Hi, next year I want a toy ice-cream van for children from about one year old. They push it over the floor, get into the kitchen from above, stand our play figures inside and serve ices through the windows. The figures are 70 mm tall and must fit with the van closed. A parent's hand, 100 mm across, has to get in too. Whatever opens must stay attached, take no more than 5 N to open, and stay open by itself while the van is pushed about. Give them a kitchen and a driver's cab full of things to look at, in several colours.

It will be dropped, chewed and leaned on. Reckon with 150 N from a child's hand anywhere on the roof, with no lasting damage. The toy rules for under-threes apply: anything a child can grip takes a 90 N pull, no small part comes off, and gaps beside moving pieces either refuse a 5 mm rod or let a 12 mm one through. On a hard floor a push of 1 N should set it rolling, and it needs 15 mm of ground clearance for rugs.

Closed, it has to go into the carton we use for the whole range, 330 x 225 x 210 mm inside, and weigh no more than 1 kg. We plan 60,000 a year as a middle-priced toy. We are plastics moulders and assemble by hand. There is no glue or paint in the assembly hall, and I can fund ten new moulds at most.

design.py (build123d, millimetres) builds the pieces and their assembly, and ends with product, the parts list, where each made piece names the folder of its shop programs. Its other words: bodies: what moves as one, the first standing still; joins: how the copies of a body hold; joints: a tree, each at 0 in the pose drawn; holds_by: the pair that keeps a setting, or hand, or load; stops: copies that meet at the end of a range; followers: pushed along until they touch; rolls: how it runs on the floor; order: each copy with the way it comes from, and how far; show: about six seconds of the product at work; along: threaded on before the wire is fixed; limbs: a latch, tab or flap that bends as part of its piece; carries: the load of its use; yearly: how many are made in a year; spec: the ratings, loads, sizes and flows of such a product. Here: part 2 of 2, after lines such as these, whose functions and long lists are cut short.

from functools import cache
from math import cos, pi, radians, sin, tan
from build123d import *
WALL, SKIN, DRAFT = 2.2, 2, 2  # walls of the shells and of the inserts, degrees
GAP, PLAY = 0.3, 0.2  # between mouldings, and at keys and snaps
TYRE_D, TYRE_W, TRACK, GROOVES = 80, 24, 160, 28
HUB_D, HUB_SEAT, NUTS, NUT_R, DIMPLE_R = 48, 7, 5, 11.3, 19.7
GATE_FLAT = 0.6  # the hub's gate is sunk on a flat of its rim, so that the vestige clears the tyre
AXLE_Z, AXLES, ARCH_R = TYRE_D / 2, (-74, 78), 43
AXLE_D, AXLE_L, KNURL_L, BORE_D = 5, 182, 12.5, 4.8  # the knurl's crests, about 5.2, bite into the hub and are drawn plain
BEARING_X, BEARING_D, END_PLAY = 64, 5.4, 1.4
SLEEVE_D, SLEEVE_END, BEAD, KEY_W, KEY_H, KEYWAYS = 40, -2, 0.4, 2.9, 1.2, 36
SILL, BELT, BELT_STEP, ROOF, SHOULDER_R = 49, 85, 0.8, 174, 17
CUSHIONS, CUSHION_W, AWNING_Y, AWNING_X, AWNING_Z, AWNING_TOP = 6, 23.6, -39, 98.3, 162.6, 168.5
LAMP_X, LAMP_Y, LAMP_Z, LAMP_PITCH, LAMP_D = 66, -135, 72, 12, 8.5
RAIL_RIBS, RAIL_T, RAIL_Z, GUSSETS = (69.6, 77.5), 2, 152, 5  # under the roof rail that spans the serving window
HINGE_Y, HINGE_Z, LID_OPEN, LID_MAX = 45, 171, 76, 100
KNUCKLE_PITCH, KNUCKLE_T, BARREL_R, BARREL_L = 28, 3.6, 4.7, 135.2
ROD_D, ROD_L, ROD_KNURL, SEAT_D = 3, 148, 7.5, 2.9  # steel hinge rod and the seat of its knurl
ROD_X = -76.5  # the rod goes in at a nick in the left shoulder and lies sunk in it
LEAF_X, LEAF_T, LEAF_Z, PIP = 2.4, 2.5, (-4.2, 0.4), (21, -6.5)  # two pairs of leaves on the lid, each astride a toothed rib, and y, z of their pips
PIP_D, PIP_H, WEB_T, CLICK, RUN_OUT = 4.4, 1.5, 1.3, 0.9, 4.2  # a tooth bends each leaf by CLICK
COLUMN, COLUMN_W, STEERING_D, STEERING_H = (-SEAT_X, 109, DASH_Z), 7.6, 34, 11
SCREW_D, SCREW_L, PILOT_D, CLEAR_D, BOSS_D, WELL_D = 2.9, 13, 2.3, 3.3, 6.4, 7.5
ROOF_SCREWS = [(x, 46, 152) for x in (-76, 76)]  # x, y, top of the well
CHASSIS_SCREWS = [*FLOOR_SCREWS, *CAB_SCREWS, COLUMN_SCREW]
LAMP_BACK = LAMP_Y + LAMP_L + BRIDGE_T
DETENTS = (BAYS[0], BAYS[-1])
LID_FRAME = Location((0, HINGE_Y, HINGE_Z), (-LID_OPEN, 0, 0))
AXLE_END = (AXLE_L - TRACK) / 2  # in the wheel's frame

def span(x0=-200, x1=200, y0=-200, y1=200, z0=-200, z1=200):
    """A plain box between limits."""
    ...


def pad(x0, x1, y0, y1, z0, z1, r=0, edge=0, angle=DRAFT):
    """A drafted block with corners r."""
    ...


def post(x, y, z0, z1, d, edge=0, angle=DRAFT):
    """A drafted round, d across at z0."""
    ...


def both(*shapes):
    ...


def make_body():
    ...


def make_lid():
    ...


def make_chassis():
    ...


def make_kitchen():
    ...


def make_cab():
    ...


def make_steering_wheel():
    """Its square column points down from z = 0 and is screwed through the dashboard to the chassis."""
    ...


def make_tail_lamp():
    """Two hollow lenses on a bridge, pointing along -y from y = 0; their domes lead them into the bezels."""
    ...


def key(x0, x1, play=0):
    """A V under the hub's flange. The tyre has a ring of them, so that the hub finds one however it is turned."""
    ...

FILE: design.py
def make_tyre():
    """About z, outer face up, hollow from the inner side."""
    r, w, seat, bore = TYRE_D / 2, TYRE_W / 2, HUB_D / 2 + GAP, SLEEVE_D / 2 + 0.1
    corners = {(r - 3.2, w - 2.4): 1.5, (r - 0.5, -w): 1, (r - 0.5, w - 0.4): 3.5, (seat + 4, w): 4}  # place: radius
    inner, heel, shoulder, lip = corners
    with BuildPart() as tyre:
        with BuildSketch(Plane.XZ) as section:
            Polygon((bore + 0.1, HUB_SEAT), (bore, 0), (bore, SLEEVE_END + PLAY), (bore + 1.8, SLEEVE_END + PLAY), (bore + SKIN, HUB_SEAT - SKIN),
                    (seat + 1.2, HUB_SEAT - SKIN), (seat + 5, w - 2.2), inner, (r - 2.8, -w),
                    heel, (r, 0), shoulder, lip, (seat, HUB_SEAT + 1.5), (seat - 0.1, HUB_SEAT), align=None)
            for corner, radius in corners.items():
                fillet(section.vertices().sort_by_distance(corner)[0], radius)
        revolve(axis=Axis.Z)
        for way in (1, -1):
            with PolarLocations(0, GROOVES, way * 90 / GROOVES):
                add(pad(r - 1.6, r + 2, -1.3, 1.3, way * (w + 1), way, angle=1.5), mode=Mode.SUBTRACT)
        with PolarLocations(0, KEYWAYS):
            add(key(bore - 0.5, bore + 1.7, PLAY / 2), mode=Mode.SUBTRACT)
    return tyre.part


def make_hub():
    """In the tyre's frame."""
    r, s, bore, boss_end = HUB_D / 2, SLEEVE_D / 2, BORE_D / 2, BEARING_X + END_PLAY / 2 - TRACK / 2
    face = [(0, 14.2), (7.5, 13.8), (8, 12.2), (14.6, 12), (15.4, 10.2), (r - 0.1, HUB_SEAT + 1.8), (r, HUB_SEAT)]
    # the sleeve's bead snaps behind the tyre, and the boss' blind bore takes the axle's knurl
    sleeve = [(s, HUB_SEAT), (s, SLEEVE_END), (s + BEAD + 0.1, SLEEVE_END), (s + BEAD + 0.1, SLEEVE_END - 0.6),
              (s - 0.4, SLEEVE_END - 3), (s - 1.5, SLEEVE_END - 3), (s - 1.8, HUB_SEAT + 0.5)]
    boss = [(14, 8.3), (13.2, 10), (5.1, 10.2), (4.6, boss_end), (bore + 0.5, boss_end),
            (bore + 0.3, AXLE_END - KNURL_L - 1), (bore + 0.06, AXLE_END - KNURL_L), (bore - 0.06, AXLE_END), (0, AXLE_END)]
    with BuildPart() as hub:
        with BuildSketch(Plane.XZ) as section:
            Polygon(*face, *sleeve, *boss, align=None)
            for corner in (face[1], face[3]):
                fillet(section.vertices().sort_by_distance(corner)[0], 1)
        revolve(axis=Axis.Z)
        add(both(key(s - 0.5, s + 1.6)))
        with PolarLocations(0, NUTS):  # ribs
            add(pad(4, s - 1, -0.75, 0.75, 10.5, 3, angle=1) - span(x0=14.2, z0=HUB_SEAT + 1.5))
        with PolarLocations(NUT_R, NUTS, 180 / NUTS):
            add(post(0, 0, 11.5, 13.6, 3, 0.7))
        with PolarLocations(DIMPLE_R, NUTS):
            add(pad(-2, 2, -3, 3, 11, 8.9, 1.9), mode=Mode.SUBTRACT)
        add(pad(r - GATE_FLAT, r + 1, -r, r, HUB_SEAT + 2, HUB_SEAT), mode=Mode.SUBTRACT)
    return hub.part


def make_axle():
    """Wire, knurled at both ends."""
    with BuildPart() as axle:
        Cylinder(AXLE_D / 2, AXLE_L)
        chamfer(axle.edges().filter_by(GeomType.CIRCLE), 0.5)
    return axle.part


def make_hinge_rod():
    """Wire from z = 0 up, knurled at its foot."""
    with BuildPart() as rod:
        Cylinder(ROD_D / 2, ROD_L, align=(Align.CENTER, Align.CENTER, Align.MIN))
        chamfer(rod.edges().filter_by(GeomType.CIRCLE), 0.5)
    return rod.part


def make_screw():
    with BuildPart() as screw:
        with BuildSketch(Plane.XZ):
            Polygon((0, -SCREW_L), (0.3, -SCREW_L), (SCREW_D / 2, 2.3 - SCREW_L), (SCREW_D / 2, 0),
                    (2.75, 0), (2.75, 1.4), (1.8, 2.4), (0, 2.4), align=None)
        revolve(axis=Axis.Z)
    return screw.part


if __name__ == "__main__":
    tyre, hub, axle, lamp, screw = make_tyre(), make_hub(), make_axle(), make_tail_lamp(), make_screw()
    wheels = [Location((way * TRACK / 2, y, AXLE_Z), (0, way * 90, 0)) for y in AXLES for way in (1, -1)]
    assembly = Compound(children=[
        make_chassis(),  # Chassis-1
        make_body(),  # Body-1
        LID_FRAME * make_lid(),  # Lid-1
        Location((ROD_X, HINGE_Y, HINGE_Z), (0, 90, 0)) * make_hinge_rod(),  # Hinge rod-1
        make_kitchen(),  # Kitchen-1
        make_cab(),  # Cab-1
        Location(COLUMN) * Pos(0, 0, STEERING_H) * make_steering_wheel(),  # Steering wheel-1
        *[Location((x, LAMP_BACK, LAMP_Z)) * lamp for x in (LAMP_X, -LAMP_X)],  # Tail lamp
        *[place * tyre for place in wheels],  # Tyre
        *[place * hub for place in wheels],  # Hub
        *[Location((0, y, AXLE_Z), (0, 90, 0)) * axle for y in AXLES],  # Axle
        *[Location((x, y, z - SKIN), (180, 0, 0)) * screw for x, y, z in ROOF_SCREWS + CHASSIS_SCREWS],  # Screw
    ])

CREAM, MINT, PINK, GREEN = "#f4ecda plastic", "#b4e0d8 plastic", "#f01a78 plastic", "#c3d43c plastic"
WHEELS = [(1, 1, 1), (2, 1, -1), (3, 2, 1), (4, 2, -1)]  # wheel, its axle, its side
LEAVES = [(f"leaf {n}", x, way) for n, (x, way) in enumerate([(x, way) for x in DETENTS for way in (-1, 1)], 1)]  # name, its rib, its side
product = {
    "name": "Toy ice-cream van",
    "yearly": 60000,
    "pieces": {
        "Chassis": {"folder": "chassis", "material": "PP", "finish": MINT},
        "Body": {"folder": "body", "material": "PP", "finish": CREAM},
        "Lid": {"folder": "lid", "material": "PP", "finish": MINT},
        "Kitchen": {"folder": "kitchen", "material": "PP", "finish": PINK},
        "Cab": {"folder": "cab", "material": "PP", "finish": GREEN},
        "Steering wheel": {"folder": "steering_wheel", "material": "PP", "finish": GREEN},
        "Tail lamp": {"folder": "tail_lamp", "material": "PP", "finish": PINK},
        "Tyre": {"folder": "tyre", "material": "PP", "finish": "#352d2f plastic"},
        "Hub": {"folder": "hub", "material": "PP", "finish": GREEN},
        "Axle": {"folder": "axle", "material": "cold-heading steel C10C", "finish": "zinc steel"},
        "Hinge rod": {"folder": "hinge_rod", "material": "cold-heading steel C10C", "finish": "zinc steel"},
        "Screw": {"bought": f"TAPPING {SCREW_D}x{SCREW_L}"},
    },
    "bodies": {"van": ["Chassis-1"], "lid": ["Lid-1"],
               "rear wheels": ["Axle-1", "Hub-1", "Hub-2", "Tyre-1", "Tyre-2"], "front wheels": ["Axle-2", "Hub-3", "Hub-4", "Tyre-3", "Tyre-4"]},
    "joins": [["Body-1", "Chassis-1", "snap"], ["Hinge rod-1", "Body-1", "press"], *[[f"Tail lamp-{n}", "Body-1", "press"] for n in (1, 2)],
              *[[f"Hub-{n}", f"Tyre-{n}", "snap"] for n, _, _ in WHEELS], *[[f"Hub-{n}", f"Axle-{a}", "press"] for n, a, _ in WHEELS]],
    "joints": [{"name": "lid", "type": "hinge", "on": "van", "moves": "lid", "at": [0, HINGE_Y, HINGE_Z], "axis": [-1, 0, 0],
                "range": [-LID_OPEN, LID_MAX - LID_OPEN], "holds_by": ["leaf 1", "Body-1"]},  # and the other three leaves
               *[{"name": name, "type": "hinge", "on": "van", "moves": name, "at": [0, y, AXLE_Z], "axis": [-1, 0, 0]}
                 for name, y in zip(("rear wheels", "front wheels"), AXLES)]],
    "limbs": [{"name": name, "of": "Lid-1", "at": list((LID_FRAME * Pos(x + way * (LEAF_X + LEAF_T / 2), BARREL_R, sum(LEAF_Z) / 2)).position),
               "axis": list(Plane(LID_FRAME).z_dir * -way), "range": [0, 4.5],
               "box": [[x + way * 3 - 2.8, BARREL_R + 0.1, PIP[1] - PIP_D], [x + way * 3 + 2.8, PIP[0] + PIP_D, LEAF_Z[1] + 1]]} for name, x, way in LEAVES],
    "followers": [{"joint": name, "between": [name, "Body-1"], "toward": -1} for name, _, _ in LEAVES],
    "stops": [{"joint": "lid", "at": at, "between": ["Lid-1", "Body-1"]} for at in (-LID_OPEN, LID_MAX - LID_OPEN)],
    "rolls": {"along": [0, 1, 0], "wheels": [["rear wheels", "Tyre-1"], ["front wheels", "Tyre-3"]]},

    "order": [
        {"put": ["Chassis-1"]},
        {"put": ["Axle-1", "Axle-2"], "from": [1, 0, 0], "travel": 200},
        *[step for n, _, way in WHEELS for step in (
            {"group": f"wheel {n}", "steps": [{"put": [f"Tyre-{n}"]}, {"put": [f"Hub-{n}"], "from": [way, 0, 0], "travel": 35}]},
            {"put": [f"@wheel {n}"], "from": [way, 0, 0], "travel": 45})],
        {"put": ["Cab-1"], "from": [0, 0, 1], "travel": 30},
        {"put": ["Steering wheel-1"], "from": [0, 0, 1], "travel": 30},
        {"put": ["Screw-7"], "from": [0, 0, -1], "travel": 100},
        {"group": "shell", "steps": [
            {"put": ["Body-1"]},
            {"put": ["Lid-1"], "from": [0, 0, 1], "travel": 35},
            {"put": ["Hinge rod-1"], "from": [-1, 0, 0], "travel": 160},
            {"put": ["Kitchen-1"], "from": [0, 0, -1], "travel": 140},
            {"put": ["Screw-1", "Screw-2"], "from": [0, 0, -1], "travel": 140},
            {"put": ["Tail lamp-1", "Tail lamp-2"], "path": [[0, 14, 0], [0, 0, -50]]}]},
        {"put": ["@shell"], "from": [0, 0, 1], "travel": 110},
        {"put": ["Screw-3", "Screw-4", "Screw-5", "Screw-6"], "from": [0, 0, -1], "travel": 80},
    ],

    "show": [{"move": {"lid": -LID_OPEN}, "seconds": 1.2}, {"move": {"roll": 250}, "seconds": 2},
             {"move": {"lid": LID_MAX - LID_OPEN}, "seconds": 1.5}, {"move": {"roll": 0, "lid": 0}, "seconds": 1.5}],
    "carries": [{"on": ["Body-1"], "newtons": 150}],  # a child leans on the roof
    "spec": {"size": [300, None, None], "grams": 915,
             # the child's hand on the rail over the serving window, and the ten-second pull test of toys for small children
             "loads": [{"on": "Body-1", "newtons": 150, "way": [0, 0, -1], "at": [RAIL_RIBS[0] + 2, AWNING_Y, ROOF]},
                       {"on": "Lid-1", "newtons": 90, "way": list(Plane(LID_FRAME).y_dir * -1)},
                       {"on": "Hub-1", "newtons": 90, "way": [1, 0, 0]}, {"on": "Steering wheel-1", "newtons": 90, "way": [0, 0, 1]}]},
}
